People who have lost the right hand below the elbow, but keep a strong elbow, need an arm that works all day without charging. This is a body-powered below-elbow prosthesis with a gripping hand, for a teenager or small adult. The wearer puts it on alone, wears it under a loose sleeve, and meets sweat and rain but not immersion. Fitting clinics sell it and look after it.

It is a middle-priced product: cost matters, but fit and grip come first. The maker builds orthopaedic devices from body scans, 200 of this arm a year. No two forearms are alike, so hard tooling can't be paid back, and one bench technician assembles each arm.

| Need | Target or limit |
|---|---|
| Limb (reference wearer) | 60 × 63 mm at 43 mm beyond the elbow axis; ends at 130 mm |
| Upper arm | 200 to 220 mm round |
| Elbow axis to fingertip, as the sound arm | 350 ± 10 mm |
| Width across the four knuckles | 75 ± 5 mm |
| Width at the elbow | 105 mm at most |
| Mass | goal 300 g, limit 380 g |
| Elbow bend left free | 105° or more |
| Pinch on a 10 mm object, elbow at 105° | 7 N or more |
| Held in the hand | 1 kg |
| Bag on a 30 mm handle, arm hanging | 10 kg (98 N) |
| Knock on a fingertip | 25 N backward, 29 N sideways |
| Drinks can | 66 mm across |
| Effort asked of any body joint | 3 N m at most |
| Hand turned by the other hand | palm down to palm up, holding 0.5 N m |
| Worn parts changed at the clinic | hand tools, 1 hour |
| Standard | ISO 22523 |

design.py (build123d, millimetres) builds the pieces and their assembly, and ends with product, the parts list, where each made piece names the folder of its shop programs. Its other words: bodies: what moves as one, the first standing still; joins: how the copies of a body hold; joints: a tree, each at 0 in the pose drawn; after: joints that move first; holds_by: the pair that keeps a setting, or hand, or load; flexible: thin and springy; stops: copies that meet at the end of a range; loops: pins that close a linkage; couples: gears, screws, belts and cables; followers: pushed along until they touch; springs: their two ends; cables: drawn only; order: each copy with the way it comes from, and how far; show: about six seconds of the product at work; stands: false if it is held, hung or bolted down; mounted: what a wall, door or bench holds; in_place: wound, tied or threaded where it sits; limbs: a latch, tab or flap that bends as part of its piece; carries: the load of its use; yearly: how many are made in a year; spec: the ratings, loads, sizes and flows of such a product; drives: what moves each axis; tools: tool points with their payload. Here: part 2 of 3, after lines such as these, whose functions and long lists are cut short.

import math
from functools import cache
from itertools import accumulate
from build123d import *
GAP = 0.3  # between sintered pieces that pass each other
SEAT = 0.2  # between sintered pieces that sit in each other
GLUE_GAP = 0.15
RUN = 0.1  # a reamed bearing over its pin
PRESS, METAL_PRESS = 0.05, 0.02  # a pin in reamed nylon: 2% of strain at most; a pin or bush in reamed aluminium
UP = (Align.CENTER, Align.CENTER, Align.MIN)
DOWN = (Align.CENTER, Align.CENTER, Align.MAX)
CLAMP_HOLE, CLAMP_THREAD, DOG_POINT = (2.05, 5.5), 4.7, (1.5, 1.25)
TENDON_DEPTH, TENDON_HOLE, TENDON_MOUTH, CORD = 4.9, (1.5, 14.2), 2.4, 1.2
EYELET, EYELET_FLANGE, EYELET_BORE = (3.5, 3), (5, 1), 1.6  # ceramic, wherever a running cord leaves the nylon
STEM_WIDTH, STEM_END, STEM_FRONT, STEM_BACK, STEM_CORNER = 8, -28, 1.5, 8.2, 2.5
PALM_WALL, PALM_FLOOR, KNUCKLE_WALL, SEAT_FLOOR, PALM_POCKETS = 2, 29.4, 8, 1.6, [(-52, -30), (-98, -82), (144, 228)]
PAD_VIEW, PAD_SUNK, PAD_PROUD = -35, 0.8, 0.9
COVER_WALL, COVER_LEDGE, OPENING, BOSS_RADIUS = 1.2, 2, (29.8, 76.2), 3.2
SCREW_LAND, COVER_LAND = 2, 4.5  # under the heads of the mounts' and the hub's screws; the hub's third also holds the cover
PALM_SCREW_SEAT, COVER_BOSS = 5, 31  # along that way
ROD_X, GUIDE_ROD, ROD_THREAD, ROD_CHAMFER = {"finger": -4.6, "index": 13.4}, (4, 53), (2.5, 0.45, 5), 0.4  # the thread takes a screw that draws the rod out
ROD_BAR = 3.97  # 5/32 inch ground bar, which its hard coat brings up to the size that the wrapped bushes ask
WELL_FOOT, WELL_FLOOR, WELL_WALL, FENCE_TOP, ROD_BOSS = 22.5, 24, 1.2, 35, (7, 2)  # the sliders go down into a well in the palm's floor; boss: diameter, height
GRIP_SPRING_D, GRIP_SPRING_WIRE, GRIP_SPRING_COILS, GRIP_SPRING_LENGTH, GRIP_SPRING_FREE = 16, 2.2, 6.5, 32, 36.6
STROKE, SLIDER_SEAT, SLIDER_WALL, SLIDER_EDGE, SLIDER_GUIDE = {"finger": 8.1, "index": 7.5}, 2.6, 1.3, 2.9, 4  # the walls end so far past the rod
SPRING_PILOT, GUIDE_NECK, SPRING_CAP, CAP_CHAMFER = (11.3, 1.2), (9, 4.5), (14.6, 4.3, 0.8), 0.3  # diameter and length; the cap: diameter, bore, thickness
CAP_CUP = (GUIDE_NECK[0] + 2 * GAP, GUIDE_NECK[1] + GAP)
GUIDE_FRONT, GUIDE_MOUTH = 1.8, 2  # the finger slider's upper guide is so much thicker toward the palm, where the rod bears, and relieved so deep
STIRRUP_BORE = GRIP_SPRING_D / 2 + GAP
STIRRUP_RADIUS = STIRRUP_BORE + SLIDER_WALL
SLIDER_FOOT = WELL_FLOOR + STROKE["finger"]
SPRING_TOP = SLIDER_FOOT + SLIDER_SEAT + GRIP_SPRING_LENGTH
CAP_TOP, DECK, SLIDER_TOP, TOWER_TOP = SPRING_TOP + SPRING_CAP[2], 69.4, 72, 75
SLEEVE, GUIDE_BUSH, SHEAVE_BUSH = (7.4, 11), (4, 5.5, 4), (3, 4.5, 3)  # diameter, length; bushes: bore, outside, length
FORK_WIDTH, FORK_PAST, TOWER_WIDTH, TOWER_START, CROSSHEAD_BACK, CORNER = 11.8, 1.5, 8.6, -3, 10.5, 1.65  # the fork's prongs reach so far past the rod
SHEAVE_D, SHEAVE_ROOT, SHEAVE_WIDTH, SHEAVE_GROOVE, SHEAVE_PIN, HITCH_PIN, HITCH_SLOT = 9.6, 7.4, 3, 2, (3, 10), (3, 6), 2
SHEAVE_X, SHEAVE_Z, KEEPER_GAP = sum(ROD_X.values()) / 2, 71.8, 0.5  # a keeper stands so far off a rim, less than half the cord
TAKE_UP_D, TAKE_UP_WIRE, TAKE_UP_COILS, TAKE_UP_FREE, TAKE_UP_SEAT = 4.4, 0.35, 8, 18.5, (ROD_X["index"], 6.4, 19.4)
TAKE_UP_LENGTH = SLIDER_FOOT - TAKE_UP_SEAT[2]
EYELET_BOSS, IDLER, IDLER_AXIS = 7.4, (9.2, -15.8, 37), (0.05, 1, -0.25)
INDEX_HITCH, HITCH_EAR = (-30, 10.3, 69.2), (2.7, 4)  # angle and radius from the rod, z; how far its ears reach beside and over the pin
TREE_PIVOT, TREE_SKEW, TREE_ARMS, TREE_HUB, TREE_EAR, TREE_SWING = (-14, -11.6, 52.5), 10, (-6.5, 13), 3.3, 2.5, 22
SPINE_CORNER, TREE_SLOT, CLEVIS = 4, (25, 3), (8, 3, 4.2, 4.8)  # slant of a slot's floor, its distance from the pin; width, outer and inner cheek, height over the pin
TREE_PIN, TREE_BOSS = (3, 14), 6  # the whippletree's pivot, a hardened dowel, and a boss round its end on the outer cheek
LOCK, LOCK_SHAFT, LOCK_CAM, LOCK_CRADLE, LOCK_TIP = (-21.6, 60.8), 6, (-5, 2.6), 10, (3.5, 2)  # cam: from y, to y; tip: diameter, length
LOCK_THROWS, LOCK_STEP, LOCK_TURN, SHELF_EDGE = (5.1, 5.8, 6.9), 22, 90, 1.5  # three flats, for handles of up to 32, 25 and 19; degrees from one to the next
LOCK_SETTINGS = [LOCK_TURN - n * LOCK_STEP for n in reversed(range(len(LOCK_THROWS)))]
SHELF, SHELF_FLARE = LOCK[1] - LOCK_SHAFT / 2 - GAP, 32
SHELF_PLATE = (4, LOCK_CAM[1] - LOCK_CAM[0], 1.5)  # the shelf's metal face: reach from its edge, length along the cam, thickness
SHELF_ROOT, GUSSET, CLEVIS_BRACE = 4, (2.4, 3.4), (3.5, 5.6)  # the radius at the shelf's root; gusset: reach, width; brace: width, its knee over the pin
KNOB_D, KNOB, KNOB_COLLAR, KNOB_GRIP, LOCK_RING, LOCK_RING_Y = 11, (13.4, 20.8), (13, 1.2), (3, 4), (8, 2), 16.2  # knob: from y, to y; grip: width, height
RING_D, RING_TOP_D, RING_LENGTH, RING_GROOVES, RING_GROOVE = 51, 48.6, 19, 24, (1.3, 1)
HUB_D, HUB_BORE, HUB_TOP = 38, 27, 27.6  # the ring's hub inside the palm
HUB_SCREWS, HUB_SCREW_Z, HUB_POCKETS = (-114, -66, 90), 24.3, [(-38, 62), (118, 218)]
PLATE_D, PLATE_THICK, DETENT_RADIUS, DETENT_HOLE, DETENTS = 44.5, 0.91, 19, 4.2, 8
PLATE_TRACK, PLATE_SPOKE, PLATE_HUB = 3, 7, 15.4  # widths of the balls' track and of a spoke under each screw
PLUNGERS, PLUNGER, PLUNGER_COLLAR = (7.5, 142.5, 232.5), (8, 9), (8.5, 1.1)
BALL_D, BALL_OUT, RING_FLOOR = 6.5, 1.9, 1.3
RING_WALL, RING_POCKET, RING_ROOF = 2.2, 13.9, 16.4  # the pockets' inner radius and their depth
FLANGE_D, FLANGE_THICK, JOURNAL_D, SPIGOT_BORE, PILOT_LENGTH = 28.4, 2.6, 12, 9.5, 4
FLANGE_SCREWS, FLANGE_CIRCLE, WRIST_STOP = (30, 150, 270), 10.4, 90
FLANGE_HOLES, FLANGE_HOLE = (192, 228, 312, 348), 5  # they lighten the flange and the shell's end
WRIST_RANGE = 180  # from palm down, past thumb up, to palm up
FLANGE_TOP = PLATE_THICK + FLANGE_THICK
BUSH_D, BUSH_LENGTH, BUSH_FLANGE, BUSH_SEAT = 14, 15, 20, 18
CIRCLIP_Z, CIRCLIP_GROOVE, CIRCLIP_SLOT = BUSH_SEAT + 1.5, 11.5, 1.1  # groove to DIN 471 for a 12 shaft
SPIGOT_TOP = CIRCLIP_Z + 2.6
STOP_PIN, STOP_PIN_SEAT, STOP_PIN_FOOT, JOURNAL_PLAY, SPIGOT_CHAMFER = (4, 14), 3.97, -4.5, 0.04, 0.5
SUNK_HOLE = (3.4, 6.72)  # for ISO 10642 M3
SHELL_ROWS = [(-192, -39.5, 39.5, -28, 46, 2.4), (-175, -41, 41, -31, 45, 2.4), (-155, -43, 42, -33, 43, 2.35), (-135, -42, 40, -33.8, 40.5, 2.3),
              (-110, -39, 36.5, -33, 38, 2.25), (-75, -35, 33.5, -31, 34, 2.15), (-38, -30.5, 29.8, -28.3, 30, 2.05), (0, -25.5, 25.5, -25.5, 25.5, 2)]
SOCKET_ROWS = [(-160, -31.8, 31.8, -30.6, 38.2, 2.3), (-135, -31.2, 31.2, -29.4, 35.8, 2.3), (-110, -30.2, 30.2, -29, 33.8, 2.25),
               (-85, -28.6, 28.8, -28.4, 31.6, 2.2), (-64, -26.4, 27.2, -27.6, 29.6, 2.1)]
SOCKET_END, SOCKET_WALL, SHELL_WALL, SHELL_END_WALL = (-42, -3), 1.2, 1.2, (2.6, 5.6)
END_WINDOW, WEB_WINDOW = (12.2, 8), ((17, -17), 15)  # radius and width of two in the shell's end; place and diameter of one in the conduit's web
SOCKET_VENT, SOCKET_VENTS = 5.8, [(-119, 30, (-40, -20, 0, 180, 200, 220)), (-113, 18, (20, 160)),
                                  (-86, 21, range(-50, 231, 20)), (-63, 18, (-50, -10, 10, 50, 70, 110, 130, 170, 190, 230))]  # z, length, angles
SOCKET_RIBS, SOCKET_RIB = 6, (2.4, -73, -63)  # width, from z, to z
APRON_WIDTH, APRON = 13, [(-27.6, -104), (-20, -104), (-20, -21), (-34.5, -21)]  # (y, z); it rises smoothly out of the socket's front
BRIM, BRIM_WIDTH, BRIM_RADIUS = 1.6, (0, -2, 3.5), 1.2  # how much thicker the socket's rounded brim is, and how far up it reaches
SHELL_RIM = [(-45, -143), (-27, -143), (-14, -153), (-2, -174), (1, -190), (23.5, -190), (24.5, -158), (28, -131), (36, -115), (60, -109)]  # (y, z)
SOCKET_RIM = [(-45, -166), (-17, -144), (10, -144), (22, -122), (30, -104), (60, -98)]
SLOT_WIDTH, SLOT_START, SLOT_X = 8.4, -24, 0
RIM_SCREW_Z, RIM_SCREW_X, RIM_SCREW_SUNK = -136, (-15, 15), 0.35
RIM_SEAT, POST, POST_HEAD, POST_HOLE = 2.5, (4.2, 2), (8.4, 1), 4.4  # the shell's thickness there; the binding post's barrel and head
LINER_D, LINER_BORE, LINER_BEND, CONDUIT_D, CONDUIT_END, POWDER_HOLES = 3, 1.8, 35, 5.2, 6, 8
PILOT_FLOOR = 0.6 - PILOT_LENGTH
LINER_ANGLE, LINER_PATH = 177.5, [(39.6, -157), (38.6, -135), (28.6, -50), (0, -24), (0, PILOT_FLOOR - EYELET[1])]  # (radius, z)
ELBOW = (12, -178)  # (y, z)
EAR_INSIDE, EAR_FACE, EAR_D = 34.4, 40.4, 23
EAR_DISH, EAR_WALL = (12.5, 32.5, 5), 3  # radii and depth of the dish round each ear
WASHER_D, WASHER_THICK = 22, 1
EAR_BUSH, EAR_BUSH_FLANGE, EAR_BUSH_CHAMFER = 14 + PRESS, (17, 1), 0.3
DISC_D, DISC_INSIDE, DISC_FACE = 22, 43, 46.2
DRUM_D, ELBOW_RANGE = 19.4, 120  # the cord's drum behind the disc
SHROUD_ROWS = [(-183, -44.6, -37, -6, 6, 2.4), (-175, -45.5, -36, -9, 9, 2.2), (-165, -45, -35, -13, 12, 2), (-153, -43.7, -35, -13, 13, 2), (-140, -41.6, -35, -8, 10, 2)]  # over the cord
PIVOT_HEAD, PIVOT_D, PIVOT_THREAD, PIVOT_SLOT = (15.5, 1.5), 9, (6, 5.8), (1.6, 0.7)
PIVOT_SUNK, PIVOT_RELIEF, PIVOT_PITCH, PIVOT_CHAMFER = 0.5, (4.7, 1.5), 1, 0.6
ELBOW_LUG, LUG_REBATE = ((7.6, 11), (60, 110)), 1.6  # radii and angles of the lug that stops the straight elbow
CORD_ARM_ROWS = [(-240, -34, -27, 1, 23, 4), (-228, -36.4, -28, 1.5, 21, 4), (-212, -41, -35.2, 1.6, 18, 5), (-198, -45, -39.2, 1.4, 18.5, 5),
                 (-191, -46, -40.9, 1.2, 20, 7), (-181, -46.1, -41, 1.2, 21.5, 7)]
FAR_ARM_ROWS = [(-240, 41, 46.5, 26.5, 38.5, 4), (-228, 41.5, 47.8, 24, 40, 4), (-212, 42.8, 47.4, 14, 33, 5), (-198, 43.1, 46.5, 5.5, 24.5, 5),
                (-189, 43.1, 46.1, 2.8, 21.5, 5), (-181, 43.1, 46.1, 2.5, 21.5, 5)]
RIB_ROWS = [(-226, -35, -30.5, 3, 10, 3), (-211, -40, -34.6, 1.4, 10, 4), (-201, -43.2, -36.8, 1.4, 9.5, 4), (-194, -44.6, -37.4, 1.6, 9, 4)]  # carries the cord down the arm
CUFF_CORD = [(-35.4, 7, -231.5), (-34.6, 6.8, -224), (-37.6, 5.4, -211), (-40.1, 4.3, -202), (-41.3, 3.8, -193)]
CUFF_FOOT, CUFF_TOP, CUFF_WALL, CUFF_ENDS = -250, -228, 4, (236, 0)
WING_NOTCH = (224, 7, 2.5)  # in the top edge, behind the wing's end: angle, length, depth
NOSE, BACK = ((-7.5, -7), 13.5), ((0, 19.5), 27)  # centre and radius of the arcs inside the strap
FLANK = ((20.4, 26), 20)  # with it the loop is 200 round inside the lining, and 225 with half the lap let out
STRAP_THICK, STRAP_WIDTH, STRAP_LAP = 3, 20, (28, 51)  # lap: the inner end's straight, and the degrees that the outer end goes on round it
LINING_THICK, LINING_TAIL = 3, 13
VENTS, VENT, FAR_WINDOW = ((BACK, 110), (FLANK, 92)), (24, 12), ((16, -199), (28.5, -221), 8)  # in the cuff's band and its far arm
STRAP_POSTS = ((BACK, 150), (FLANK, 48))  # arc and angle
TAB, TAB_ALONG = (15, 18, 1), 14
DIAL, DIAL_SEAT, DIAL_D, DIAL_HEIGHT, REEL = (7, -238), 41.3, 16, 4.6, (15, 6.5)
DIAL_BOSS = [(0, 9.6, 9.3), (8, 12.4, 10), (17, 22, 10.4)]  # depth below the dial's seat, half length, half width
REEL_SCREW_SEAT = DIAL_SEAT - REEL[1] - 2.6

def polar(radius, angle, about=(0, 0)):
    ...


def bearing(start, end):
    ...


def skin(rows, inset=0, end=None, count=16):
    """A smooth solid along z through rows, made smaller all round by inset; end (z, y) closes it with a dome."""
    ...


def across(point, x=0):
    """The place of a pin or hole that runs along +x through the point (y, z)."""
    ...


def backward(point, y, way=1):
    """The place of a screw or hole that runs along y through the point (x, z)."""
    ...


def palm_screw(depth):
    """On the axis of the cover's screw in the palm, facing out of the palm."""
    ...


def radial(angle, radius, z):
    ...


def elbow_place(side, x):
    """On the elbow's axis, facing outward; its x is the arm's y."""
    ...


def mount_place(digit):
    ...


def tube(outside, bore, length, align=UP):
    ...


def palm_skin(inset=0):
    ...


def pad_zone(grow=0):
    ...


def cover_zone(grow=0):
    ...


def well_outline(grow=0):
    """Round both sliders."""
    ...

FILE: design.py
def make_back_cover():
    """Closes the back of the hand."""
    with BuildPart() as hollow:
        add(palm_skin(COVER_WALL))
        with Locations(palm_screw(COVER_BOSS)):
            Cylinder(BOSS_RADIUS, 12, align=DOWN, mode=Mode.SUBTRACT)
        with Locations(backward(LOCK, KNOB[0] + GAP)):
            Cylinder(KNOB_D / 2 + 1.6, 12, align=UP, mode=Mode.SUBTRACT)
    with BuildPart() as cover:
        add(palm_skin())
        add(cover_zone(-0.2), mode=Mode.INTERSECT)
        add(hollow.part, mode=Mode.SUBTRACT)
        with Locations(palm_screw(COVER_BOSS)):
            Cylinder(3.5 / 2, 5.5, align=DOWN, mode=Mode.SUBTRACT)  # heat-set insert M2.5
        with Locations(radial(HUB_SCREWS[2], HUB_D / 2 + COVER_LAND, HUB_SCREW_Z)):
            Cylinder(2.9 / 2, 5, align=DOWN, mode=Mode.SUBTRACT)
            Cylinder(5.2 / 2, 5, align=UP, mode=Mode.SUBTRACT)
        with Locations(backward(LOCK, KNOB[0])):
            Cylinder(KNOB_D / 2 + SEAT, 12, align=UP, mode=Mode.SUBTRACT)
            Cone(KNOB_D / 2 + 0.9, KNOB_D / 2, 0.9, align=UP, mode=Mode.SUBTRACT)
    return cover.part


def make_palm_pad():
    with BuildPart() as pad:
        add(palm_skin(-PAD_PROUD))
        add(pad_zone(), mode=Mode.INTERSECT)
        add(palm_skin(PAD_SUNK), mode=Mode.SUBTRACT)
    return pad.part


# ---------------------------------------------------------------- splitter

def stirrup(x, side, top):
    """A channel round a grip spring, open toward this side; the spring's pilot is its lower guide on the rod."""
    height = top - SLIDER_FOOT
    with BuildPart() as part:
        with BuildSketch():
            Circle(STIRRUP_RADIUS)
            Rectangle(STIRRUP_RADIUS, 2 * STIRRUP_RADIUS, align=(Align.MIN, Align.CENTER))
            with Locations((abs(SHEAVE_X - x), 0)):
                Circle(EYELET_BOSS / 2 + GAP, mode=Mode.SUBTRACT)
        extrude(amount=height)
        with BuildSketch(Plane.XY.offset(SLIDER_SEAT)):
            Circle(STIRRUP_BORE)
            Rectangle(STIRRUP_RADIUS, 2 * STIRRUP_BORE, align=(Align.MIN, Align.CENTER))
        extrude(amount=height, mode=Mode.SUBTRACT)
        with BuildSketch(Plane.XZ):
            toe = GRIP_SPRING_D / 2 - 1
            Polygon((toe, 0), (STIRRUP_RADIUS, 0), (STIRRUP_RADIUS, height), (SLIDER_EDGE, height), (SLIDER_EDGE, 12), (toe, SLIDER_SEAT), align=None)
        extrude(amount=STIRRUP_RADIUS, both=True, mode=Mode.SUBTRACT)
        with Locations((0, 0, SLIDER_SEAT)):
            Cone(SPRING_PILOT[0] / 2 - GAP, ROD_BOSS[0] / 2 + GAP, ROD_BOSS[1] + GAP + SLIDER_GUIDE - SLIDER_SEAT, align=UP)
        Cylinder(ROD_BOSS[0] / 2 + GAP, ROD_BOSS[1] + GAP, align=UP, mode=Mode.SUBTRACT)
    return Plane((x, 0, SLIDER_FOOT), x_dir=(side, 0, 0)) * part.part


def index_hitch():
    """On the pin for the index finger's tendon, along it; its x points away from the rod."""
    angle, radius, z = INDEX_HITCH
    return Location(Plane((*polar(radius, angle, (ROD_X["index"], 0)), z), x_dir=(*polar(1, angle), 0), z_dir=(*polar(1, angle - 90), 0)))


def make_index_slider():
    wall, rod, (beside, over) = STIRRUP_BORE + 0.1 - INDEX_HITCH[1], ROD_X["index"], HITCH_EAR
    with BuildPart() as slider:
        add(stirrup(rod, -1, DECK))
        with BuildSketch(Plane((rod, 0, DECK))):  # a bridge over the crosshead keeps the spring's preload
            Circle(STIRRUP_RADIUS)
            Rectangle(2 * SLIDER_EDGE, 3 * STIRRUP_RADIUS, mode=Mode.INTERSECT)
            Circle(ROD_BOSS[0] / 2)
        extrude(amount=SLIDER_TOP - DECK)
        with BuildSketch(Plane((rod, 0, DECK))):  # a web ties the hitch to it
            add(sector((ROD_BOSS[0] / 2 - 1, STIRRUP_RADIUS), (-80, 80)))
        extrude(amount=1.6)
        with BuildSketch(Plane((rod, 0, SLIDER_FOOT))):  # its foot stops the finger when the pads are pressed flat
            add(sector((STIRRUP_BORE - 1, STIRRUP_RADIUS), (-90, 60)))
        extrude(amount=STROKE["index"] - STROKE["finger"])
        with BuildSketch(Plane(index_hitch())) as ears:
            Polygon((wall, -22), (beside, -2), (beside, over), (-beside, over), (-beside, GAP), (wall, GAP), align=None)
            fillet(ears.vertices().group_by(Axis.Y)[-1], 2.5)
        extrude(amount=HITCH_PIN[1] / 2, both=True)
        with Locations(index_hitch() * Pos(0, -HITCH_PIN[0] / 2 - CORD - GAP)):
            Box(HITCH_PIN[0] + 2 * (CORD + GAP), 8, HITCH_SLOT - 0.4, align=(Align.CENTER, Align.MIN, Align.CENTER), mode=Mode.SUBTRACT)
        with Locations(index_hitch()):
            Cylinder((HITCH_PIN[0] - PRESS) / 2, HITCH_PIN[1], mode=Mode.SUBTRACT)
        with Locations((rod, 0)):
            Cylinder(GUIDE_ROD[0] / 2 + RUN, SLIDER_TOP, align=UP, mode=Mode.SUBTRACT)
    return slider.part


def tree_place():
    """On the whippletree's pivot, facing the palm; it stands askew, as the palm's wall does."""
    return Pos(TREE_PIVOT) * Rot(0, 0, -TREE_SKEW) * backward((0, 0), 0, -1)


def tree_outline():
    with BuildSketch() as outline:
        Circle(TREE_HUB)
        for arm in TREE_ARMS:
            flank = math.degrees(math.acos((TREE_HUB - TREE_EAR) / arm))
            with Locations((arm, 0)):
                Circle(TREE_EAR)
            corners = [polar(TREE_HUB, -flank), polar(TREE_EAR, -flank, (arm, 0)), polar(TREE_EAR, flank, (arm, 0)), polar(TREE_HUB, flank)]
            Polygon(*(corners if arm > 0 else corners[::-1]), align=None)
    return outline.sketch


def tree_slot(arm):
    """On the floor of the slot round a hitch pin; its x points out of the slot."""
    slant, floor = TREE_SLOT
    return Pos(arm, 0) * Rot(0, 0, slant if arm > 0 else 180 - slant) * Pos(-floor, 0)


def make_whippletree():
    """The middle finger's tendon is hitched to the long arm; one cord runs from the ring finger round the short arm's pin to the little finger."""
    with BuildPart() as tree:
        with BuildSketch():
            add(tree_outline())
            Circle((TREE_PIN[0] + RUN) / 2, mode=Mode.SUBTRACT)
            with Locations(*[(arm, 0) for arm in TREE_ARMS]):
                Circle((HITCH_PIN[0] - METAL_PRESS) / 2, mode=Mode.SUBTRACT)
        extrude(amount=HITCH_PIN[1] / 2, both=True)
        with Locations(*[tree_slot(arm) for arm in TREE_ARMS]):
            Box(10, 20, HITCH_SLOT, align=(Align.MIN, Align.CENTER, Align.CENTER), mode=Mode.SUBTRACT)
    return tree.part


CLEVIS_GAP = HITCH_PIN[1] / 2 + SEAT
TREE_PIN_END = TREE_PIN[1] - CLEVIS_GAP - CLEVIS[2]


def guide_outline(grow=0):
    """The finger slider's upper guide, about its rod."""
    boss = ROD_BOSS[0] / 2 + grow
    with BuildSketch() as outline:
        with Locations((boss, boss)):
            Rectangle(2 * STIRRUP_RADIUS, 2 * boss + GUIDE_FRONT, align=Align.MAX)
        fillet(outline.vertices().group_by(Axis.X)[-1], boss)
    return outline.sketch


def make_finger_slider():
    width, outer, inner, crown = CLEVIS
    rod, sole = ROD_X["finger"], PALM_FLOOR + STROKE["finger"] + GAP
    foot = sole - TREE_PIVOT[2]
    with BuildPart() as bracket:
        for z, radius in ((sole, STIRRUP_RADIUS - 1), (TREE_PIVOT[2], SPINE_CORNER), (DECK, SPINE_CORNER)):  # a square back carries the lock's couple to the upper guide
            with BuildSketch(Plane((rod, 0, z))) as spine:
                Rectangle(STIRRUP_RADIUS + RUN, 2 * (STIRRUP_RADIUS - RUN), align=(Align.MAX, Align.CENTER))
                fillet(spine.vertices().group_by(Axis.X)[0], radius)
        loft(ruled=True)
        split(bisect_by=Plane(tree_place()).offset(-CLEVIS_GAP), keep=Keep.BOTTOM)
        with BuildSketch(Plane(tree_place()).offset(-CLEVIS_GAP)) as cheek:
            with Locations((0, foot)):
                Rectangle(width, crown - foot, align=(Align.CENTER, Align.MIN))
            fillet(cheek.vertices().group_by(Axis.Y)[-1], 3.5)
        extrude(amount=2 * CLEVIS_GAP + outer)
        with BuildSketch(Plane(tree_place() * Rot(0, -90, 0))):  # it clears the palm's wall
            Polygon((-CLEVIS_GAP, foot), (CLEVIS_GAP + outer, foot), (CLEVIS_GAP + outer, -2), (CLEVIS_GAP, foot + 4.5), align=None)
        extrude(amount=width, both=True, mode=Mode.SUBTRACT)
        with BuildSketch(Plane(tree_place())):
            Rectangle(2 * width, 2 * crown, align=(Align.CENTER, Align.MIN))
        extrude(amount=CLEVIS_GAP, both=True, mode=Mode.SUBTRACT)
        with BuildSketch(Plane(tree_place() * Rot(0, -90, 0)).offset(-width / 2)):  # a brace props the outer cheek against the lid
            head = SLIDER_TOP - TREE_PIVOT[2] - 1
            Polygon((-CLEVIS_GAP - inner, 0), (CLEVIS_GAP + outer, 0), (CLEVIS_GAP + outer, CLEVIS_BRACE[1]), (-CLEVIS_GAP, head), (-CLEVIS_GAP - inner, head), align=None)
        extrude(amount=CLEVIS_BRACE[0])
        with BuildSketch(Plane(tree_place())):  # the floor of the clevis stops the whippletree both ways
            Rectangle(2 * width, 2 * (TREE_HUB + GAP))
            for swing in (-TREE_SWING, TREE_SWING):
                with Locations((0, 0), (0, GAP)):
                    add(tree_outline(), rotation=swing)
        extrude(amount=CLEVIS_GAP, both=True, mode=Mode.SUBTRACT)
        with BuildSketch(Plane(tree_place()).offset(-CLEVIS_GAP)):
            top = SHELF - TREE_PIVOT[2] - 1
            Polygon((-width / 2, foot), (7, foot), (7, top), (-width / 2 - 1, top), (-width / 2 - 1, -3), align=None)
        extrude(amount=-inner)
        with BuildSketch(Plane.XZ.offset(-LOCK_CAM[0])) as shelf:  # the shelf for the carry lock's cam
            edge, wall = LOCK[0] - SHELF_EDGE, rod - STIRRUP_RADIUS
            Polygon((rod, sole), (wall + 0.5, SHELF + 4.5), (wall - 2, SHELF), (edge, SHELF), (edge, SHELF - 6), (wall - 1, sole), align=None)
            fillet(shelf.vertices().group_by(Axis.Y)[-2].sort_by(Axis.X)[-1], SHELF_ROOT)
        extrude(amount=LOCK_CAM[0] - STIRRUP_BORE)
        with BuildSketch(Plane.XZ.offset(-LOCK_CAM[1] - GAP)) as gusset:  # a gusset behind the cam ties it to the lid
            Polygon((rod, SHELF - 1), (rod, DECK), (wall - GAP, DECK), (wall - GUSSET[0], SHELF), (edge, SHELF), (edge, SHELF - 1), align=None)
            fillet(gusset.vertices().group_by(Axis.Y)[1].sort_by(Axis.X)[-1], SHELF_ROOT)
        extrude(amount=-GUSSET[1])
        with Locations(Pos(edge, LOCK_CAM[1], sole) * Rot(0, 0, SHELF_FLARE)):  # it widens toward its root
            Box(13, 10, 2 * GRIP_SPRING_LENGTH, align=(Align.MIN, Align.MIN, Align.CENTER), mode=Mode.SUBTRACT)
        with Locations((edge + SHELF_PLATE[0] + GLUE_GAP, LOCK_CAM[1] + GLUE_GAP, SHELF - SHELF_PLATE[2])):  # the seat of its plate, open at the edge and in front
            Box(10, 10, 5, align=(Align.MAX, Align.MAX, Align.MIN), mode=Mode.SUBTRACT)
        with Locations((rod, 0)):
            Cylinder(STIRRUP_BORE + SLIDER_WALL / 2, SLIDER_TOP, align=UP, mode=Mode.SUBTRACT)
    with BuildPart() as lid:  # it holds the spring's cap down, and lets the crosshead's fork through on both sides of the upper guide
        with BuildSketch(Plane((rod, 0, CAP_TOP))):
            Circle(STIRRUP_RADIUS)
            with Locations((SLIDER_EDGE, 0)):
                Rectangle(20, 20, align=(Align.MIN, Align.CENTER), mode=Mode.SUBTRACT)
            with Locations(*[(-FORK_PAST - 2 * GAP, y) for y in (0, -GUIDE_FRONT - RUN)]):
                Rectangle(20, FORK_WIDTH + 2 * (GAP + SEAT), align=(Align.MIN, Align.CENTER), mode=Mode.SUBTRACT)
        extrude(amount=DECK - CAP_TOP)
        with BuildSketch(Plane((rod, 0, CAP_TOP))):
            add(guide_outline())
            with Locations((-FORK_PAST - 2 * GAP, FORK_WIDTH / 2)):
                Rectangle(STIRRUP_RADIUS, 2 * STIRRUP_RADIUS, align=Align.MAX)
            Circle(STIRRUP_RADIUS - RUN, mode=Mode.INTERSECT)
        extrude(amount=SLIDER_TOP - CAP_TOP)
        chamfer(lid.edges().group_by(Axis.Z)[-1], 0.4)
        with BuildSketch(Plane(mount_place("ring") * across(((STEM_FRONT + STEM_BACK) / 2, STEM_END - GAP)))):  # it clears the ring finger's mount
            RectangleRounded(STEM_BACK - STEM_FRONT + 2 * GAP, 10, STEM_CORNER + GAP, align=(Align.CENTER, Align.MIN))
        extrude(amount=STEM_WIDTH / 2 + GAP, both=True, mode=Mode.SUBTRACT)
        with BuildSketch(Plane((rod, 0, CAP_TOP))):  # the guide's neck goes down into the cap, and leads the fork to the end of its stroke
            add(guide_outline())
            Circle(GUIDE_NECK[0] / 2, mode=Mode.INTERSECT)
        extrude(amount=-GUIDE_NECK[1])
    with BuildPart() as slider:
        add([stirrup(rod, 1, CAP_TOP), bracket.part, lid.part])
        with Locations(tree_place() * Pos(0, 0, TREE_PIN_END)):
            Cylinder(TREE_BOSS / 2, TREE_PIN_END - CLEVIS_GAP, align=DOWN)
            Cylinder((TREE_PIN[0] - PRESS) / 2, TREE_PIN[1], align=DOWN, mode=Mode.SUBTRACT)
            with Locations((0, 0, -TREE_PIN[1])):
                Cone(0, (TREE_PIN[0] - PRESS) / 2, 0.3 * TREE_PIN[0], align=DOWN, mode=Mode.SUBTRACT)
        with Locations((rod, 0)):
            Cylinder(GUIDE_ROD[0] / 2 + RUN, SLIDER_TOP, align=UP, mode=Mode.SUBTRACT)
        with Locations((rod, 0, SLIDER_TOP)):
            Cone(GUIDE_ROD[0] / 2 + RUN, GUIDE_ROD[0] / 2 + GAP, GUIDE_MOUTH, align=DOWN, mode=Mode.SUBTRACT)
    return slider.part


def make_shelf_plate():
    """Lies flush in the finger slider's shelf and takes the carry lock's cam."""
    with BuildPart() as plate:
        Box(*SHELF_PLATE, align=(Align.MIN, Align.MIN, Align.MIN))
    return plate.part


def make_spring_cap():
    """z = 0 lies on the spring; its pilot is a cup round the neck of the finger slider's guide."""
    d, bore, thick = SPRING_CAP
    with BuildPart() as cap:
        Cylinder(d / 2, thick, align=UP)
        Cylinder(SPRING_PILOT[0] / 2, CAP_CUP[1], align=DOWN)
        with Locations((0, 0, thick)):
            Cylinder(CAP_CUP[0] / 2, CAP_CUP[1], align=DOWN, mode=Mode.SUBTRACT)
        chamfer(cap.edges().group_by(Axis.Z)[-1].sort_by(SortBy.RADIUS)[0], CAP_CHAMFER)
        Hole(bore / 2)
    return cap.part


CHEEKS = (SHEAVE_X - SHEAVE_PIN[1] / 2, SHEAVE_X + SHEAVE_PIN[1] / 2)
SHEAVE_SLOT = (SHEAVE_WIDTH + 2 * SEAT, SHEAVE_D / 2)  # width, y of its round end's centre


def crosshead_outline():
    tips, front = ROD_X["finger"] - FORK_PAST, FORK_WIDTH / 2 + GUIDE_FRONT
    with BuildSketch() as outline:
        with Locations((ROD_X["index"], 0)):
            Circle(SPRING_CAP[0] / 2)
        Polygon((tips, -FORK_WIDTH / 2), (CHEEKS[1], -FORK_WIDTH / 2), (CHEEKS[1], CROSSHEAD_BACK), (CHEEKS[0], CROSSHEAD_BACK), (CHEEKS[0], FORK_WIDTH / 2),
                (tips, FORK_WIDTH / 2), align=None)
        fillet(outline.vertices().filter_by(lambda v: v.X > tips + 1 and abs(v.Y) > 1), CORNER)
        Polygon((tips, 0), (tips, -front), (CHEEKS[0], -front), (SHEAVE_X - SHEAVE_SLOT[0] / 2, -FORK_WIDTH / 2), align=None)  # it slants to pass the middle finger's tendon
        with Locations((ROD_X["finger"], 0)):
            add(guide_outline(GAP), mode=Mode.SUBTRACT)
        with Locations((SHEAVE_X, SHEAVE_SLOT[1] - 10)):
            SlotCenterToCenter(20, SHEAVE_SLOT[0], rotation=90, mode=Mode.SUBTRACT)
    return outline.sketch


def tower_outline():
    half, throat = TOWER_WIDTH / 2, ROD_X["finger"] + ROD_BOSS[0] / 2
    with BuildSketch() as outline:
        Polygon((CHEEKS[1], -half), (CHEEKS[1], half), (TOWER_START, half), (2 * throat - TOWER_START, -half), align=None)
    return outline.sketch


def make_crosshead():
    """It runs on the index slider's rod in two bushes. The cord draws its rear prong against the other rod's post or the finger slider's guide."""
    with BuildPart() as crosshead:
        with BuildSketch(Plane.XY.offset(SPRING_TOP)):
            add(crosshead_outline())
        extrude(amount=SLIDER_TOP - SPRING_TOP)
        with BuildSketch(Plane.XY.offset(SLIDER_TOP)):
            add(crosshead_outline())
            add(tower_outline(), mode=Mode.INTERSECT)
        extrude(amount=TOWER_TOP - SLIDER_TOP)
        with Locations((CHEEKS[1], 0, DECK)):
            Box(30, 30, 10, align=(Align.MIN, Align.CENTER, Align.MIN), mode=Mode.SUBTRACT)
        with Locations((SHEAVE_X, 0, CAP_TOP)):
            Box(30, 30, 10, align=(Align.MAX, Align.CENTER, Align.MAX), mode=Mode.SUBTRACT)
        with Locations((ROD_X["index"], 0, SPRING_TOP)):
            for d, length in (SPRING_PILOT, SLEEVE):
                Cylinder(d / 2, length, align=DOWN)
            Cylinder(GUIDE_BUSH[1] / 2, 3 * SLEEVE[1], mode=Mode.SUBTRACT)
        with Locations(across((0, SHEAVE_Z), SHEAVE_X)):
            Cylinder((SHEAVE_PIN[0] - METAL_PRESS) / 2, SHEAVE_PIN[1] + 3, mode=Mode.SUBTRACT)
    return crosshead.part


def make_guide_rod():
    size, pitch, depth = ROD_THREAD
    with BuildPart() as rod:
        Cylinder(ROD_BAR / 2, GUIDE_ROD[1], align=UP)
        chamfer(rod.edges().filter_by(GeomType.CIRCLE), ROD_CHAMFER)
        Cylinder((size - pitch) / 2, depth + 3 * pitch, align=UP, mode=Mode.SUBTRACT)
        Cylinder(size / 2, depth, align=UP, mode=Mode.SUBTRACT)
    return rod.part


def make_sheave():
    with BuildPart() as sheave:
        with BuildSketch(Plane.XZ):
            Rectangle(SHEAVE_D / 2, SHEAVE_WIDTH, align=(Align.MIN, Align.CENTER))
            with Locations((SHEAVE_ROOT / 2 + SHEAVE_GROOVE, 0)):
                SlotOverall(2 * SHEAVE_GROOVE, SHEAVE_GROOVE, mode=Mode.SUBTRACT)
        revolve(axis=Axis.Z)
        Hole(SHEAVE_BUSH[1] / 2)
    return sheave.part


def make_carry_lock():
    """Turned until it stops, it stands the highest flat that the handle in the fingers allows on the finger slider, which keeps them hooked; z is the hand's y."""
    with BuildPart() as lock:
        with Locations((0, 0, LOCK_CAM[0])):
            Cylinder(LOCK_TIP[0] / 2, LOCK_TIP[1], align=DOWN)
            Cylinder(LOCK_SHAFT / 2, KNOB[0] - LOCK_CAM[0], align=UP)
        with Locations((0, 0, KNOB[0])):
            Cylinder(KNOB_COLLAR[0] / 2, KNOB_COLLAR[1], align=DOWN)
            Cylinder(KNOB_D / 2, KNOB[1] + KNOB_GRIP[1] - KNOB[0], align=UP)
        chamfer(lock.edges().group_by(Axis.Z)[0], 0.4)
        fillet(lock.edges().group_by(Axis.Z)[-1], 2)
        with Locations(*[(0, side * (KNOB_D + KNOB_GRIP[0]) / 2, KNOB[1]) for side in (-1, 1)]):
            Box(2 * KNOB_D, KNOB_D, KNOB_GRIP[1], align=UP, mode=Mode.SUBTRACT)
        with Locations((0, 0, LOCK_RING_Y)):
            add(tube(2 * KNOB_D, LOCK_RING[0], 1.2 * LOCK_RING[1], Align.CENTER), mode=Mode.SUBTRACT)  # for the O-ring that holds it as set
        with BuildSketch(Plane.XY.offset(LOCK_CAM[0])):
            flats = [(LOCK[1] - SHELF + throw) / math.cos(math.radians(LOCK_STEP / 2)) for throw in LOCK_THROWS]
            Polygon((0, 0), *[polar(radius, 90 + angle + side * LOCK_STEP / 2) for radius, angle in zip(flats, LOCK_SETTINGS) for side in (-1, 1)], align=None)
        extrude(amount=LOCK_CAM[1] - LOCK_CAM[0])
    return lock.part


def make_take_up_spring():
    return tube(TAKE_UP_D, TAKE_UP_D - 2 * TAKE_UP_WIRE, TAKE_UP_LENGTH)


def make_grip_spring():
    return tube(GRIP_SPRING_D, GRIP_SPRING_D - 2 * GRIP_SPRING_WIRE, GRIP_SPRING_LENGTH)

# ---------------------------------------------------------------- wrist

def make_wrist_ring():
    with BuildPart() as pockets:  # between the plungers' bosses
        with BuildSketch(Plane.XZ):
            Polygon((RING_POCKET, 0), (RING_D / 2 - RING_WALL, 0), (RING_TOP_D / 2 - RING_WALL + GAP, RING_ROOF), (RING_POCKET, RING_ROOF), align=None)
        revolve(axis=Axis.Z)
        with Locations(*[polar(DETENT_RADIUS, angle) for angle in PLUNGERS]):
            Cylinder(PLUNGER[0] / 2 + 1.8, RING_ROOF, align=UP, mode=Mode.SUBTRACT)
    with BuildPart() as ring:
        with BuildSketch(Plane.XZ):
            Polygon((PLATE_D / 2 + 0.5, 0.4), (RING_D / 2, 0.4), (RING_TOP_D / 2, RING_LENGTH - 0.6), (RING_TOP_D / 2 - 1.2, RING_LENGTH - 0.6),
                    (RING_TOP_D / 2 - 1.2, RING_LENGTH), (HUB_D / 2, RING_LENGTH), (HUB_D / 2, HUB_TOP - 0.6), (HUB_D / 2 - 0.6, HUB_TOP),
                    (HUB_BORE / 2, HUB_TOP), (HUB_BORE / 2, BUSH_SEAT), (BUSH_D / 2 + 0.4, BUSH_SEAT), (BUSH_D / 2, BUSH_SEAT - 0.4),
                    (BUSH_D / 2, FLANGE_TOP + 0.2), (FLANGE_D / 2 + GAP, FLANGE_TOP + 0.2), (FLANGE_D / 2 + GAP, RING_FLOOR),
                    (PLATE_D / 2 + 0.5, RING_FLOOR), align=None)
        revolve(axis=Axis.Z)
        taper = math.degrees(math.atan((RING_D - RING_TOP_D) / 2 / (RING_LENGTH - 1)))
        with PolarLocations(RING_D / 2, RING_GROOVES):
            Box(2 * RING_GROOVE[1], RING_GROOVE[0], 2 * RING_LENGTH - 0.6, rotation=(0, -taper, 0), mode=Mode.SUBTRACT)
        with BuildSketch(Plane.XY.offset(FLANGE_TOP)):  # the stop pin's track
            SlotArc(Edge.make_circle(FLANGE_CIRCLE, start_angle=WRIST_STOP - WRIST_RANGE + 1.5, end_angle=WRIST_STOP - 1.5), STOP_PIN[0] + 2 * GAP)
        extrude(amount=STOP_PIN_FOOT + STOP_PIN[1] + 0.5 - FLANGE_TOP, mode=Mode.SUBTRACT)
        add(pockets.part, mode=Mode.SUBTRACT)
        with BuildSketch():  # pockets round the bush and over the plungers
            SlotArc(Edge.make_circle(FLANGE_CIRCLE + 0.3, start_angle=WRIST_STOP + 38, end_angle=WRIST_STOP + 322 - WRIST_RANGE), 4)
            SlotArc(Edge.make_circle(FLANGE_CIRCLE + 0.3, start_angle=WRIST_STOP - WRIST_RANGE + 5, end_angle=WRIST_STOP - 5), 3.6)
            with Locations(*[polar(DETENT_RADIUS, angle) for angle in PLUNGERS]):
                Circle(PLUNGER[0] / 2 - 0.8)
        extrude(amount=RING_ROOF, mode=Mode.SUBTRACT)
        with BuildSketch(Plane.XY.offset(HUB_TOP)):  # and in the hub, between its inserts
            for start, end in HUB_POCKETS:
                SlotArc(Edge.make_circle(HUB_BORE / 2, start_angle=start, end_angle=end), 6.8)
        extrude(amount=BUSH_SEAT - HUB_TOP, mode=Mode.SUBTRACT)
        with BuildSketch(Plane.XY.offset(BUSH_SEAT)):  # a gap in the hub for the palm's well, which keys the hand
            add(well_outline(WELL_WALL + SEAT))
            Circle(HUB_D / 2 + SEAT, mode=Mode.INTERSECT)
        extrude(amount=HUB_TOP, mode=Mode.SUBTRACT)
        with Locations((ROD_X["index"], 0, BUSH_SEAT)):  # a peg keeps this guide rod in, as the spigot does the other
            Cylinder(GUIDE_ROD[0] / 2, WELL_FOOT - GAP - BUSH_SEAT, align=UP)
        with Locations(*[(*polar(DETENT_RADIUS, angle), RING_FLOOR + PLUNGER_COLLAR[1]) for angle in PLUNGERS]):
            Cylinder(PLUNGER[0] / 2, PLUNGER[1], align=UP, mode=Mode.SUBTRACT)
            Cylinder(PLUNGER_COLLAR[0] / 2 + 0.5, 3, align=DOWN, mode=Mode.SUBTRACT)
        with Locations(*[radial(angle, HUB_D / 2 + 1, HUB_SCREW_Z) for angle in HUB_SCREWS]):
            Cylinder(3.5 / 2, 8, align=DOWN, mode=Mode.SUBTRACT)  # heat-set inserts M2.5
    return ring.part


def make_index_plate():
    with BuildPart() as plate:
        with BuildSketch():
            Circle(DETENT_RADIUS + PLATE_TRACK / 2)
            Circle(DETENT_RADIUS - PLATE_TRACK / 2, mode=Mode.SUBTRACT)
            with PolarLocations(DETENT_RADIUS, DETENTS, PLUNGERS[0]):
                Circle(PLATE_D / 2 - DETENT_RADIUS)
            with PolarLocations(DETENT_RADIUS / 2, len(FLANGE_SCREWS), FLANGE_SCREWS[0]):
                Rectangle(DETENT_RADIUS, PLATE_SPOKE)
            Circle(PLATE_HUB / 2)
            Circle(JOURNAL_D / 2 + 0.15, mode=Mode.SUBTRACT)
            with PolarLocations(DETENT_RADIUS, DETENTS, PLUNGERS[0]):
                Circle(DETENT_HOLE / 2, mode=Mode.SUBTRACT)
            with Locations(*[polar(FLANGE_CIRCLE, angle) for angle in FLANGE_SCREWS]):
                Circle(SUNK_HOLE[0] / 2, mode=Mode.SUBTRACT)
        extrude(amount=PLATE_THICK)
    return plate.part


def make_wrist_spigot():
    with BuildPart() as spigot:
        with Locations((0, 0, PLATE_THICK - PILOT_LENGTH)):
            add(tube(JOURNAL_D - JOURNAL_PLAY, SPIGOT_BORE, SPIGOT_TOP - PLATE_THICK + PILOT_LENGTH))  # h9 for the plain bush
        chamfer(spigot.edges().filter_by(GeomType.CIRCLE), SPIGOT_CHAMFER)
        with Locations((0, 0, PLATE_THICK)):
            add(tube(FLANGE_D, SPIGOT_BORE, FLANGE_THICK))
        with Locations((0, 0, CIRCLIP_Z + 1 - CIRCLIP_SLOT)):
            add(tube(JOURNAL_D + 2, CIRCLIP_GROOVE, CIRCLIP_SLOT), mode=Mode.SUBTRACT)
        with Locations(*[(*polar(FLANGE_CIRCLE, angle), FLANGE_TOP) for angle in FLANGE_SCREWS]):
            CounterSinkHole(SUNK_HOLE[0] / 2, SUNK_HOLE[1] / 2, counter_sink_angle=90)
        with Locations(polar(FLANGE_CIRCLE, WRIST_STOP)):
            Cylinder(STOP_PIN_SEAT / 2, 20, mode=Mode.SUBTRACT)
        with Locations(*[polar(FLANGE_CIRCLE, angle) for angle in FLANGE_HOLES]):
            Hole(FLANGE_HOLE / 2)
    return spigot.part


# ---------------------------------------------------------------- forearm

def below_rim(rim, radius):
    with BuildPart() as room:
        with BuildSketch(Plane.YZ):
            with BuildLine():
                FilletPolyline(*rim, radius=radius)
                Polyline(rim[-1], (rim[-1][0], -220), (rim[0][0], -220), rim[0])
            make_face()
        extrude(amount=60, both=True)
    return room.part


@cache
def rim_screws():
    """On the shell's outside, facing out."""
    outside = skin(SHELL_ROWS).faces().sort_by(SortBy.AREA)[-1]
    hits = [outside.find_intersection_points(Axis((x, -60, RIM_SCREW_Z), (0, 1, 0)))[0] for x in RIM_SCREW_X]
    return [Location(Plane(point, x_dir=(0, 0, 1), z_dir=(normal.X, normal.Y, 0))) for point, normal in hits]


def liner_plane():
    return Plane.XZ.rotated((0, 0, LINER_ANGLE))


def liner_path():
    with BuildLine(liner_plane(), mode=Mode.PRIVATE) as path:
        FilletPolyline(*LINER_PATH, radius=LINER_BEND)
    return Wire(path.line.edges())


def piped(path, d):
    with BuildPart() as pipe:
        with BuildSketch(Plane(path @ 0, z_dir=path % 0)):
            Circle(d / 2)
        sweep(path=path)
    return pipe.part


def sector(radii, angles):
    with BuildSketch() as outline:
        with BuildLine():
            inner, outer = ([polar(radius, angle) for angle in (angles[0], sum(angles) / 2, angles[1])] for radius in radii)
            ThreePointArc(*outer)
            Line(outer[2], inner[2])
            ThreePointArc(*inner[::-1])
            Line(inner[0], outer[0])
        make_face()
    return outline.sketch


CORD_RADIUS = (DRUM_D + CORD) / 2
DRUM_TANGENT = Vector(-(EAR_FACE + WASHER_THICK + DISC_INSIDE) / 2, ELBOW[0] - CORD_RADIUS, ELBOW[1])


def make_forearm_shell():
    path = liner_path()
    inlet = Plane(path @ 0, z_dir=DRUM_TANGENT - path @ 0)
    with BuildPart() as conduit:  # the liner is pushed down it from the wrist; a web holds its S-bend against the cord's pull
        add(piped(path, CONDUIT_D))
        with Locations(inlet):
            Cylinder(CONDUIT_END / 2, 5)
        Cylinder(CONDUIT_END / 2, 1 - LINER_PATH[-1][1], align=DOWN)
        with BuildSketch(liner_plane()):
            Polygon((0, 0), *LINER_PATH[3:1:-1], (29.5, -60), (32, -60), (32, 0), align=None)
            with Locations(WEB_WINDOW[0]):
                Circle(WEB_WINDOW[1] / 2, mode=Mode.SUBTRACT)
        extrude(amount=0.5, both=True)
    with BuildPart() as room:
        add(skin(SHELL_ROWS, SHELL_WALL))
        Box(100, 100, 2 * SHELL_END_WALL[0], mode=Mode.SUBTRACT)
        Cone(FLANGE_D / 2, FLANGE_D / 2 + 6, SHELL_END_WALL[1], align=DOWN, mode=Mode.SUBTRACT)
        with Locations(*[elbow_place(side, EAR_INSIDE) for side in (-1, 1)]):
            Cone(EAR_D / 2 - 1.5, EAR_D / 2 + 7.5, 9, align=UP, mode=Mode.SUBTRACT)
        with Locations(*[elbow_place(side, EAR_FACE - EAR_WALL) for side in (-1, 1)]):
            Cone(*EAR_DISH, align=UP, mode=Mode.SUBTRACT)
        with Locations(*[place * Pos(0, 0, -RIM_SEAT) for place in rim_screws()]):
            Cylinder(4.5, 5, align=UP, mode=Mode.SUBTRACT)
        add(conduit.part, mode=Mode.SUBTRACT)
    shroud = skin(SHROUD_ROWS, count=8)  # the cord runs inside it right up to the drum, and its lip shuts the groove
    with BuildPart() as dishes:
        with Locations(*[elbow_place(side, EAR_FACE) for side in (-1, 1)]):
            Cone(*EAR_DISH, align=UP)
        add(shroud, mode=Mode.SUBTRACT)
        with BuildSketch(Plane(elbow_place(-1, EAR_FACE))):
            SlotCenterPoint((0, 10), (0, 0), DISC_D + 2 * KEEPER_GAP)
        extrude(amount=10)
    with BuildPart() as shell:
        add([skin(SHELL_ROWS), shroud])
        add(dishes.part, mode=Mode.SUBTRACT)
        add(room.part, mode=Mode.SUBTRACT)
        add(below_rim(SHELL_RIM, 11), mode=Mode.SUBTRACT)
        with BuildSketch(Plane.XZ.offset(15)) as slot:
            mouth = SHELL_RIM[0][1] - 0.2
            with Locations((SLOT_X, SLOT_START)):
                Rectangle(SLOT_WIDTH, SLOT_START - mouth, align=(Align.CENTER, Align.MAX))
            with Locations((SLOT_X, mouth)):
                Rectangle(SLOT_WIDTH + 14, 5, align=(Align.CENTER, Align.MAX))
            fillet(slot.vertices().group_by(Axis.Y)[1].sort_by(Axis.X)[1:3], 5)
            fillet(slot.vertices().group_by(Axis.Y)[-1], 1.5)
        extrude(amount=30, mode=Mode.SUBTRACT)
        for side, lug in ((-1, WASHER_THICK - SEAT), (1, DISC_INSIDE + LUG_REBATE - GAP - EAR_FACE)):  # beside the drum the lug only keys the washer
            with Locations(elbow_place(side, EAR_FACE)):
                Cylinder((EAR_BUSH - PRESS) / 2, 16, mode=Mode.SUBTRACT)
            with Locations(elbow_place(side, EAR_INSIDE + EAR_BUSH_FLANGE[1])):
                Cylinder(EAR_BUSH_FLANGE[0] / 2 + SEAT, 2, align=DOWN, mode=Mode.SUBTRACT)
            with BuildSketch(Plane.YZ.offset(side * (EAR_FACE - 2))):
                with Locations(ELBOW):
                    add(sector(*ELBOW_LUG))
            extrude(amount=side * (lug + 2))
        add(piped(path, LINER_D + 2 * SEAT), mode=Mode.SUBTRACT)
        with Locations(inlet.offset(-1)):  # the liner ends on the step of this hole, and the cord runs clear from there to the drum
            Cylinder(LINER_BORE / 2 + SEAT, 21, align=UP, mode=Mode.SUBTRACT)
        with Locations(*[Plane(path @ (k / (POWDER_HOLES + 1)), z_dir=(1, -1, 0)) for k in range(1, POWDER_HOLES + 1)]):
            Cylinder(1.2, 4, align=UP, mode=Mode.SUBTRACT)
        with Locations(*[place * Pos(0, 0, -RIM_SCREW_SUNK) for place in rim_screws()]):
            Cylinder(SUNK_HOLE[0] / 2, 8, mode=Mode.SUBTRACT)
            with Locations((0, 0, -1.86)):
                Cone(1.5, 4.5, 3, align=UP, mode=Mode.SUBTRACT)  # for ISO 10642 M3
        Cylinder((EYELET[0] - PRESS) / 2, EYELET[1] - PILOT_FLOOR, align=DOWN, mode=Mode.SUBTRACT)
        Cylinder(JOURNAL_D / 2 + SEAT, -PILOT_FLOOR, align=DOWN, mode=Mode.SUBTRACT)
        Cone(JOURNAL_D / 2, JOURNAL_D / 2 + 0.6, 0.6, align=DOWN, mode=Mode.SUBTRACT)
        with Locations(*[polar(FLANGE_CIRCLE, angle) for angle in FLANGE_SCREWS]):
            Cylinder(4 / 2, 20, mode=Mode.SUBTRACT)  # heat-set inserts M3
        with BuildSketch():
            for start, end in zip(FLANGE_HOLES[::2], FLANGE_HOLES[1::2]):
                SlotArc(Edge.make_circle(END_WINDOW[0], start_angle=start + 8, end_angle=end), END_WINDOW[1])
        extrude(amount=-SHELL_END_WALL[1], mode=Mode.SUBTRACT)
        with Locations(polar(FLANGE_CIRCLE, WRIST_STOP)):
            Cylinder((STOP_PIN[0] + RUN) / 2, -2 * STOP_PIN_FOOT, mode=Mode.SUBTRACT)
    return shell.part


def make_socket():
    width, foot, top = SOCKET_RIB
    with BuildPart() as ribs:  # they seat the closed end in the shell's taper; the one in front goes on under the shell's slot
        with BuildSketch(Plane.YZ):
            Polygon(*APRON, align=None)
        extrude(amount=APRON_WIDTH / 2, both=True)
        add(skin(SHELL_ROWS, SHELL_WALL + SOCKET_WALL).split(Plane.XY.offset(top)), mode=Mode.SUBTRACT)
        with BuildSketch(Plane.XY.offset(foot)):
            with PolarLocations(30, SOCKET_RIBS, 30):
                Rectangle(16, width)
        extrude(amount=top - foot)
        add(skin(SHELL_ROWS, SHELL_WALL + 0.05), mode=Mode.INTERSECT)
    with BuildPart() as socket:
        add(skin(SOCKET_ROWS, -BRIM))
        add(Pos(BRIM_WIDTH) * below_rim(SOCKET_RIM, 15), mode=Mode.INTERSECT)
        add([skin(SOCKET_ROWS, 0, SOCKET_END), ribs.part])
        with Locations(*[place * Pos(0, 0, -RIM_SEAT) for place in rim_screws()]):
            Cone(8.5, 4.5, 6, align=DOWN)
        add(skin(SOCKET_ROWS, SOCKET_WALL, SOCKET_END), mode=Mode.SUBTRACT)
        add(below_rim(SOCKET_RIM, 15), mode=Mode.SUBTRACT)
        fillet(socket.edges(Select.NEW).filter_by(GeomType.BSPLINE), BRIM_RADIUS)
        with Locations(*[place * Pos(0, 0, -RIM_SEAT - POST[1]) for place in rim_screws()]):  # the posts' heads lie below the face that meets the skin
            Cylinder(POST_HEAD[0] / 2 + SEAT, 4, align=DOWN, mode=Mode.SUBTRACT)
            Cylinder(POST_HOLE / 2, 10, mode=Mode.SUBTRACT)
        for z, length, angles in SOCKET_VENTS:  # they air the limb
            with BuildSketch(*[Plane(radial(angle, 17, z)) for angle in angles]):
                SlotOverall(length, SOCKET_VENT)
            extrude(amount=20, mode=Mode.SUBTRACT)
    return socket.part


# ---------------------------------------------------------------- elbow and cuff

def span(first, second):
    """The outward direction of the strap's straight span from one arc to the next, counter-clockwise."""
    return (bearing(first[0], second[0]) - math.degrees(math.acos((first[1] - second[1]) / math.dist(first[0], second[0])))) % 360


# Runs of arcs, each with the angles at which it starts and ends.
LAP = (FLANK[0], FLANK[1] + STRAP_THICK + 0.1)
BACK_ANGLE, SIDE_ANGLE, FRONT_ANGLE, LAP_ANGLE = span(FLANK, BACK), span(BACK, NOSE), span(NOSE, FLANK), span(NOSE, LAP)
LOOP_RUN = [(FLANK, FRONT_ANGLE - 360, BACK_ANGLE), (BACK, BACK_ANGLE, SIDE_ANGLE), (NOSE, SIDE_ANGLE, FRONT_ANGLE)]
STRAP_RUN = [(FLANK, LAP_ANGLE - 360, BACK_ANGLE), LOOP_RUN[1], (NOSE, SIDE_ANGLE, LAP_ANGLE), (LAP, LAP_ANGLE, LAP_ANGLE + STRAP_LAP[1])]
LINING_RUN = [(BACK, SIDE_ANGLE, BACK_ANGLE), (FLANK, BACK_ANGLE, CUFF_ENDS[1])]
BAND_Z = (CUFF_FOOT + CUFF_TOP) / 2


def on_arc(arc, angle, grow=0):
    return polar(arc[1] + grow, angle, arc[0])


def on_band(arc, angle, grow=0):
    """Half way up the strap, facing out."""
    return Pos(*arc[0]) * radial(angle, arc[1] + grow, BAND_Z)


def run_edge(run, grow, start):
    """From a point through a run of arcs, larger by grow, with straight spans between them."""
    with BuildLine(mode=Mode.PRIVATE) as edge:
        for arc, first, last in run:
            points = [on_arc(arc, angle, grow) for angle in (first, (first + last) / 2, last)]
            Line(start, points[0])
            ThreePointArc(*points)
            start = points[2]
    return edge.line


def loop_outline(grow):
    """The upper arm as the strap goes round it, larger by grow."""
    with BuildSketch() as outline:
        make_face(run_edge(LOOP_RUN, grow, on_arc(NOSE, FRONT_ANGLE, grow)).edges())
    return outline.sketch


def dial_place(x=DIAL_SEAT):
    return Location(Plane((-x, *DIAL), x_dir=(0, 1, 0), z_dir=(-1, 0, 0)))


def reel_outline(grow=0):
    with BuildSketch() as outline:
        Circle(REEL[0] / 2 + grow)
        Rectangle(REEL[0] - 2 + 2 * grow, 2 * REEL[0], mode=Mode.INTERSECT)  # two flats take the cord's torque
    return outline.sketch


def make_cuff():
    with BuildPart() as cuff:
        with BuildSketch(Plane.XY.offset(CUFF_FOOT)):
            add(loop_outline(STRAP_THICK + CUFF_WALL))
        extrude(amount=CUFF_TOP - CUFF_FOOT)
        fillet(cuff.edges().filter_by(Plane.XY), 1.5)
        for rows in (CORD_ARM_ROWS, FAR_ARM_ROWS, RIB_ROWS):
            add(skin(rows))
        with Locations(elbow_place(-1, EAR_FACE + WASHER_THICK + 0.1)):  # the cord's arm is as thick as disc and drum together
            Cylinder(WASHER_D / 2 + GAP, 3, align=DOWN, mode=Mode.SUBTRACT)
        for depth, half_length, half_width in DIAL_BOSS:
            with BuildSketch(Plane(dial_place(DIAL_SEAT - depth))):
                Ellipse(half_length, half_width)
        loft()
        with BuildSketch(Plane.XY.offset(CUFF_FOOT - 1)):
            add(loop_outline(STRAP_THICK))
        extrude(amount=30, mode=Mode.SUBTRACT)
        with BuildSketch(Plane.XY.offset(CUFF_TOP + SEAT)):
            Polygon(NOSE[0], on_arc(NOSE, CUFF_ENDS[0], 25), (50, -50), on_arc(FLANK, CUFF_ENDS[1], 25), FLANK[0], align=None)
        extrude(amount=-30, mode=Mode.SUBTRACT)
        with BuildSketch(Plane(on_band(NOSE, WING_NOTCH[0]))):
            top, length, depth = CUFF_TOP - BAND_Z, *WING_NOTCH[1:]
            Polygon((top - depth, 0), (top + depth, 0), (top + depth, 2 * length), align=None)
        extrude(amount=10, mode=Mode.SUBTRACT)
        with BuildSketch(Plane(on_band(NOSE, CUFF_ENDS[0]))):  # rounds the wing's corners
            Rectangle(30, 8)
            with Locations((0, 10)):
                RectangleRounded(CUFF_TOP - CUFF_FOOT + 0.2, 20.2, 4, mode=Mode.SUBTRACT)
        extrude(amount=10, mode=Mode.SUBTRACT)
        with BuildSketch(*[Plane(on_band(*vent)) for vent in VENTS]):
            SlotOverall(*VENT, rotation=90)
        extrude(amount=10, mode=Mode.SUBTRACT)
        with BuildSketch(Plane.YZ.offset(EAR_FACE)):
            first, last = map(Vector, FAR_WINDOW[:2])
            SlotCenterPoint((first + last) / 2, last, FAR_WINDOW[2])
        extrude(amount=10, mode=Mode.SUBTRACT)
        with Locations(*[on_band(*post, STRAP_THICK + CUFF_WALL) for post in STRAP_POSTS]):
            CounterSinkHole(SUNK_HOLE[0] / 2, SUNK_HOLE[1] / 2, 2 * CUFF_WALL, counter_sink_angle=90)
        with BuildSketch(Plane(dial_place())):
            add(reel_outline(SEAT))
        extrude(amount=-REEL[1], mode=Mode.SUBTRACT)
        with Locations(dial_place(REEL_SCREW_SEAT)):
            Cylinder(2.9 / 2, 5, align=UP, mode=Mode.SUBTRACT)
            Cylinder(5.3 / 2, 8, align=DOWN, mode=Mode.SUBTRACT)
        add(piped(Edge.make_spline([Vector(point) for point in CUFF_CORD]), CORD + 1), mode=Mode.SUBTRACT)
        with BuildSketch(Plane.YZ.offset(-DISC_INSIDE)):  # a rebate for the cord, from the rib's hole to the drum
            rib, wall = RIB_ROWS[-1][0], CUFF_CORD[-1][1] + CORD
            Polygon((-2, rib), (wall, rib), (DRUM_TANGENT.Y + CORD, ELBOW[1]), (-2, ELBOW[1]), align=None)
        extrude(amount=6, mode=Mode.SUBTRACT)
        for side, hub in ((-1, DRUM_D), (1, DISC_D)):
            with Locations(elbow_place(side, DISC_INSIDE)):
                Cylinder(DISC_D / 2, DISC_FACE - DISC_INSIDE, align=UP)
                Cylinder(hub / 2, DISC_INSIDE - EAR_FACE - WASHER_THICK - 0.1, align=DOWN)
                Cylinder((PIVOT_D + RUN) / 2, 12, mode=Mode.SUBTRACT)
            with Locations(elbow_place(side, DISC_FACE - PIVOT_SUNK)):
                Cylinder(PIVOT_HEAD[0] / 2 + 0.5, 2, align=UP, mode=Mode.SUBTRACT)
        with BuildSketch(Plane.YZ.offset(DISC_INSIDE)):  # the lug's track; bent, the band meets the shell's rim 8 degrees before its end
            (inner, outer), (first, last) = ELBOW_LUG
            with Locations(ELBOW):
                add(sector((inner - GAP, outer + GAP), (first - ELBOW_RANGE - 8, last)))
        extrude(amount=LUG_REBATE, both=True, mode=Mode.SUBTRACT)
    return cuff.part


def make_ear_bush():
    """Knurled, and pressed into the shell's ear from inside; z = 0 is the face that the pivot's shoulder is tightened on."""
    with BuildPart() as bush:
        Cylinder(EAR_BUSH / 2, EAR_FACE - EAR_INSIDE, align=DOWN)
        chamfer(bush.edges().group_by(Axis.Z)[-1], EAR_BUSH_CHAMFER)
        with Locations((0, 0, EAR_INSIDE - EAR_FACE)):
            Cylinder(EAR_BUSH_FLANGE[0] / 2, EAR_BUSH_FLANGE[1], align=UP)
        Hole(PIVOT_THREAD[0] / 2)
    return bush.part


def make_elbow_washer():
    with BuildPart() as washer:
        add(tube(WASHER_D, PIVOT_D + 0.3, WASHER_THICK))
        (inner, outer), (first, last) = ELBOW_LUG
        half = (last - first) / 2 + 3
        extrude(sector((inner - GAP, outer + GAP), (-half, half)), WASHER_THICK, both=True, mode=Mode.SUBTRACT)
    return washer.part


PIVOT_GRIP = DISC_FACE - PIVOT_SUNK - EAR_FACE + 0.2


def make_elbow_pivot():
    """A shoulder screw with a coin slot, tightened on its bush with thread-locker; z = 0 is its shoulder."""
    with BuildPart() as pivot:
        Cylinder(PIVOT_THREAD[0] / 2, PIVOT_THREAD[1], align=DOWN)
        Cylinder(PIVOT_D / 2, PIVOT_GRIP, align=UP)
        with Locations((0, 0, PIVOT_GRIP)):
            Cylinder(PIVOT_HEAD[0] / 2, PIVOT_HEAD[1], align=UP)
        chamfer(pivot.edges().group_by(Axis.Z)[0], PIVOT_CHAMFER)
        add(tube(PIVOT_D, PIVOT_RELIEF[0], PIVOT_RELIEF[1], DOWN), mode=Mode.SUBTRACT)
        with Locations((0, 0, PIVOT_GRIP + PIVOT_HEAD[1])):
            Box(2 * PIVOT_HEAD[0], PIVOT_SLOT[0], 2 * PIVOT_SLOT[1], mode=Mode.SUBTRACT)
    return pivot.part


def band_start(run, lead, grow):
    """Where a band begins, so far before its first arc."""
    arc, first, last = run[0]
    return polar(math.copysign(lead, last - first), first - 90, on_arc(arc, first, grow))


def band(run, lead, faces, posts):
    """A strip along a run of arcs, with a hole for each post."""
    starts, ends = [band_start(run, lead, grow) for grow in faces], [on_arc(run[-1][0], run[-1][2], grow) for grow in faces]
    with BuildPart() as strip:
        with BuildSketch(Plane.XY.offset(BAND_Z)):
            with BuildLine():
                add([run_edge(run, grow, start) for grow, start in zip(faces, starts)])
                Line(*starts)
                Line(*ends)
            make_face()
        extrude(amount=STRAP_WIDTH / 2, both=True)
        for post in posts:
            with Locations(on_band(*post)):
                Cylinder(POST_HOLE / 2, 10, mode=Mode.SUBTRACT)
    return strip.part


STRAP_BAND = (STRAP_RUN, STRAP_LAP[0], (0, STRAP_THICK), STRAP_POSTS)
LINING_BAND = (LINING_RUN, LINING_TAIL, (-LINING_THICK, 0), ())


def make_strap():
    """Padded hook-and-loop webbing that closes on itself; two binding posts hold it to the cuff."""
    return band(*STRAP_BAND)


def make_lining():
    """Sewn on over the posts' heads."""
    return band(*LINING_BAND)


def make_strap_tab():
    with BuildPart() as tab:
        with BuildSketch():
            RectangleRounded(*TAB[:2], 3)
        extrude(amount=TAB[2])
    return tab.part


# ---------------------------------------------------------------- bought parts

def make_pin(d, length):
    with BuildPart() as pin:
        Cylinder(d / 2, length, align=UP)
        chamfer(pin.edges().filter_by(GeomType.CIRCLE), d / 10)
    return pin.part


def make_screw(head, d, length):
    """head: "cap" ISO 4762, "button" ISO 7380, "sunk" ISO 10642 or "set" ISO 4028."""
    top, key = {"cap": (d, 2), "button": (0.56 * d, 1.5), "sunk": (0, 2), "set": (0, 1.3)}[head]
    with BuildPart() as screw:
        Cylinder(d / 2, length - DOG_POINT[1] * (head == "set"), align=DOWN)
        chamfer(screw.edges().group_by(Axis.Z)[0], 0.12 * d)
        if head == "sunk":
            Cone(d / 2, 1.12 * d, 0.62 * d, align=DOWN)
        elif head == "set":
            Cylinder(DOG_POINT[0] / 2, length, align=DOWN)
        else:
            Cylinder((0.9 if head == "cap" else 0.94) * d, top, align=UP)
            fillet(screw.edges().group_by(Axis.Z)[-1], 0.2 if head == "cap" else 0.85 * top)
        with BuildSketch(Plane.XY.offset(top)):
            RegularPolygon(key / 2, 6, major_radius=False)
        extrude(amount=-1.2, mode=Mode.SUBTRACT)
    return screw.part


def make_insert(d, length):
    return tube(d + 1, d, length, DOWN)


def make_wrapped_bush(bore, outside, length):
    """Steel strip lined with bronze and PTFE; it is sold oversize, and takes its size from an H7 seat."""
    with BuildPart() as bush:
        Cylinder((outside + METAL_PRESS) / 2, length, align=UP)
        chamfer(bush.edges().filter_by(GeomType.CIRCLE), 0.2)
        Hole(bore / 2 + 0.02)
    return bush.part


def make_binding_post():
    with BuildPart() as post:
        Cylinder(POST[0] / 2, POST[1], align=UP)
        Cylinder(POST_HEAD[0] / 2, POST_HEAD[1], align=DOWN)
        fillet(post.edges().group_by(Axis.Z)[0], 0.7)
        Cylinder(3 / 2, 10, mode=Mode.SUBTRACT)
    return post.part
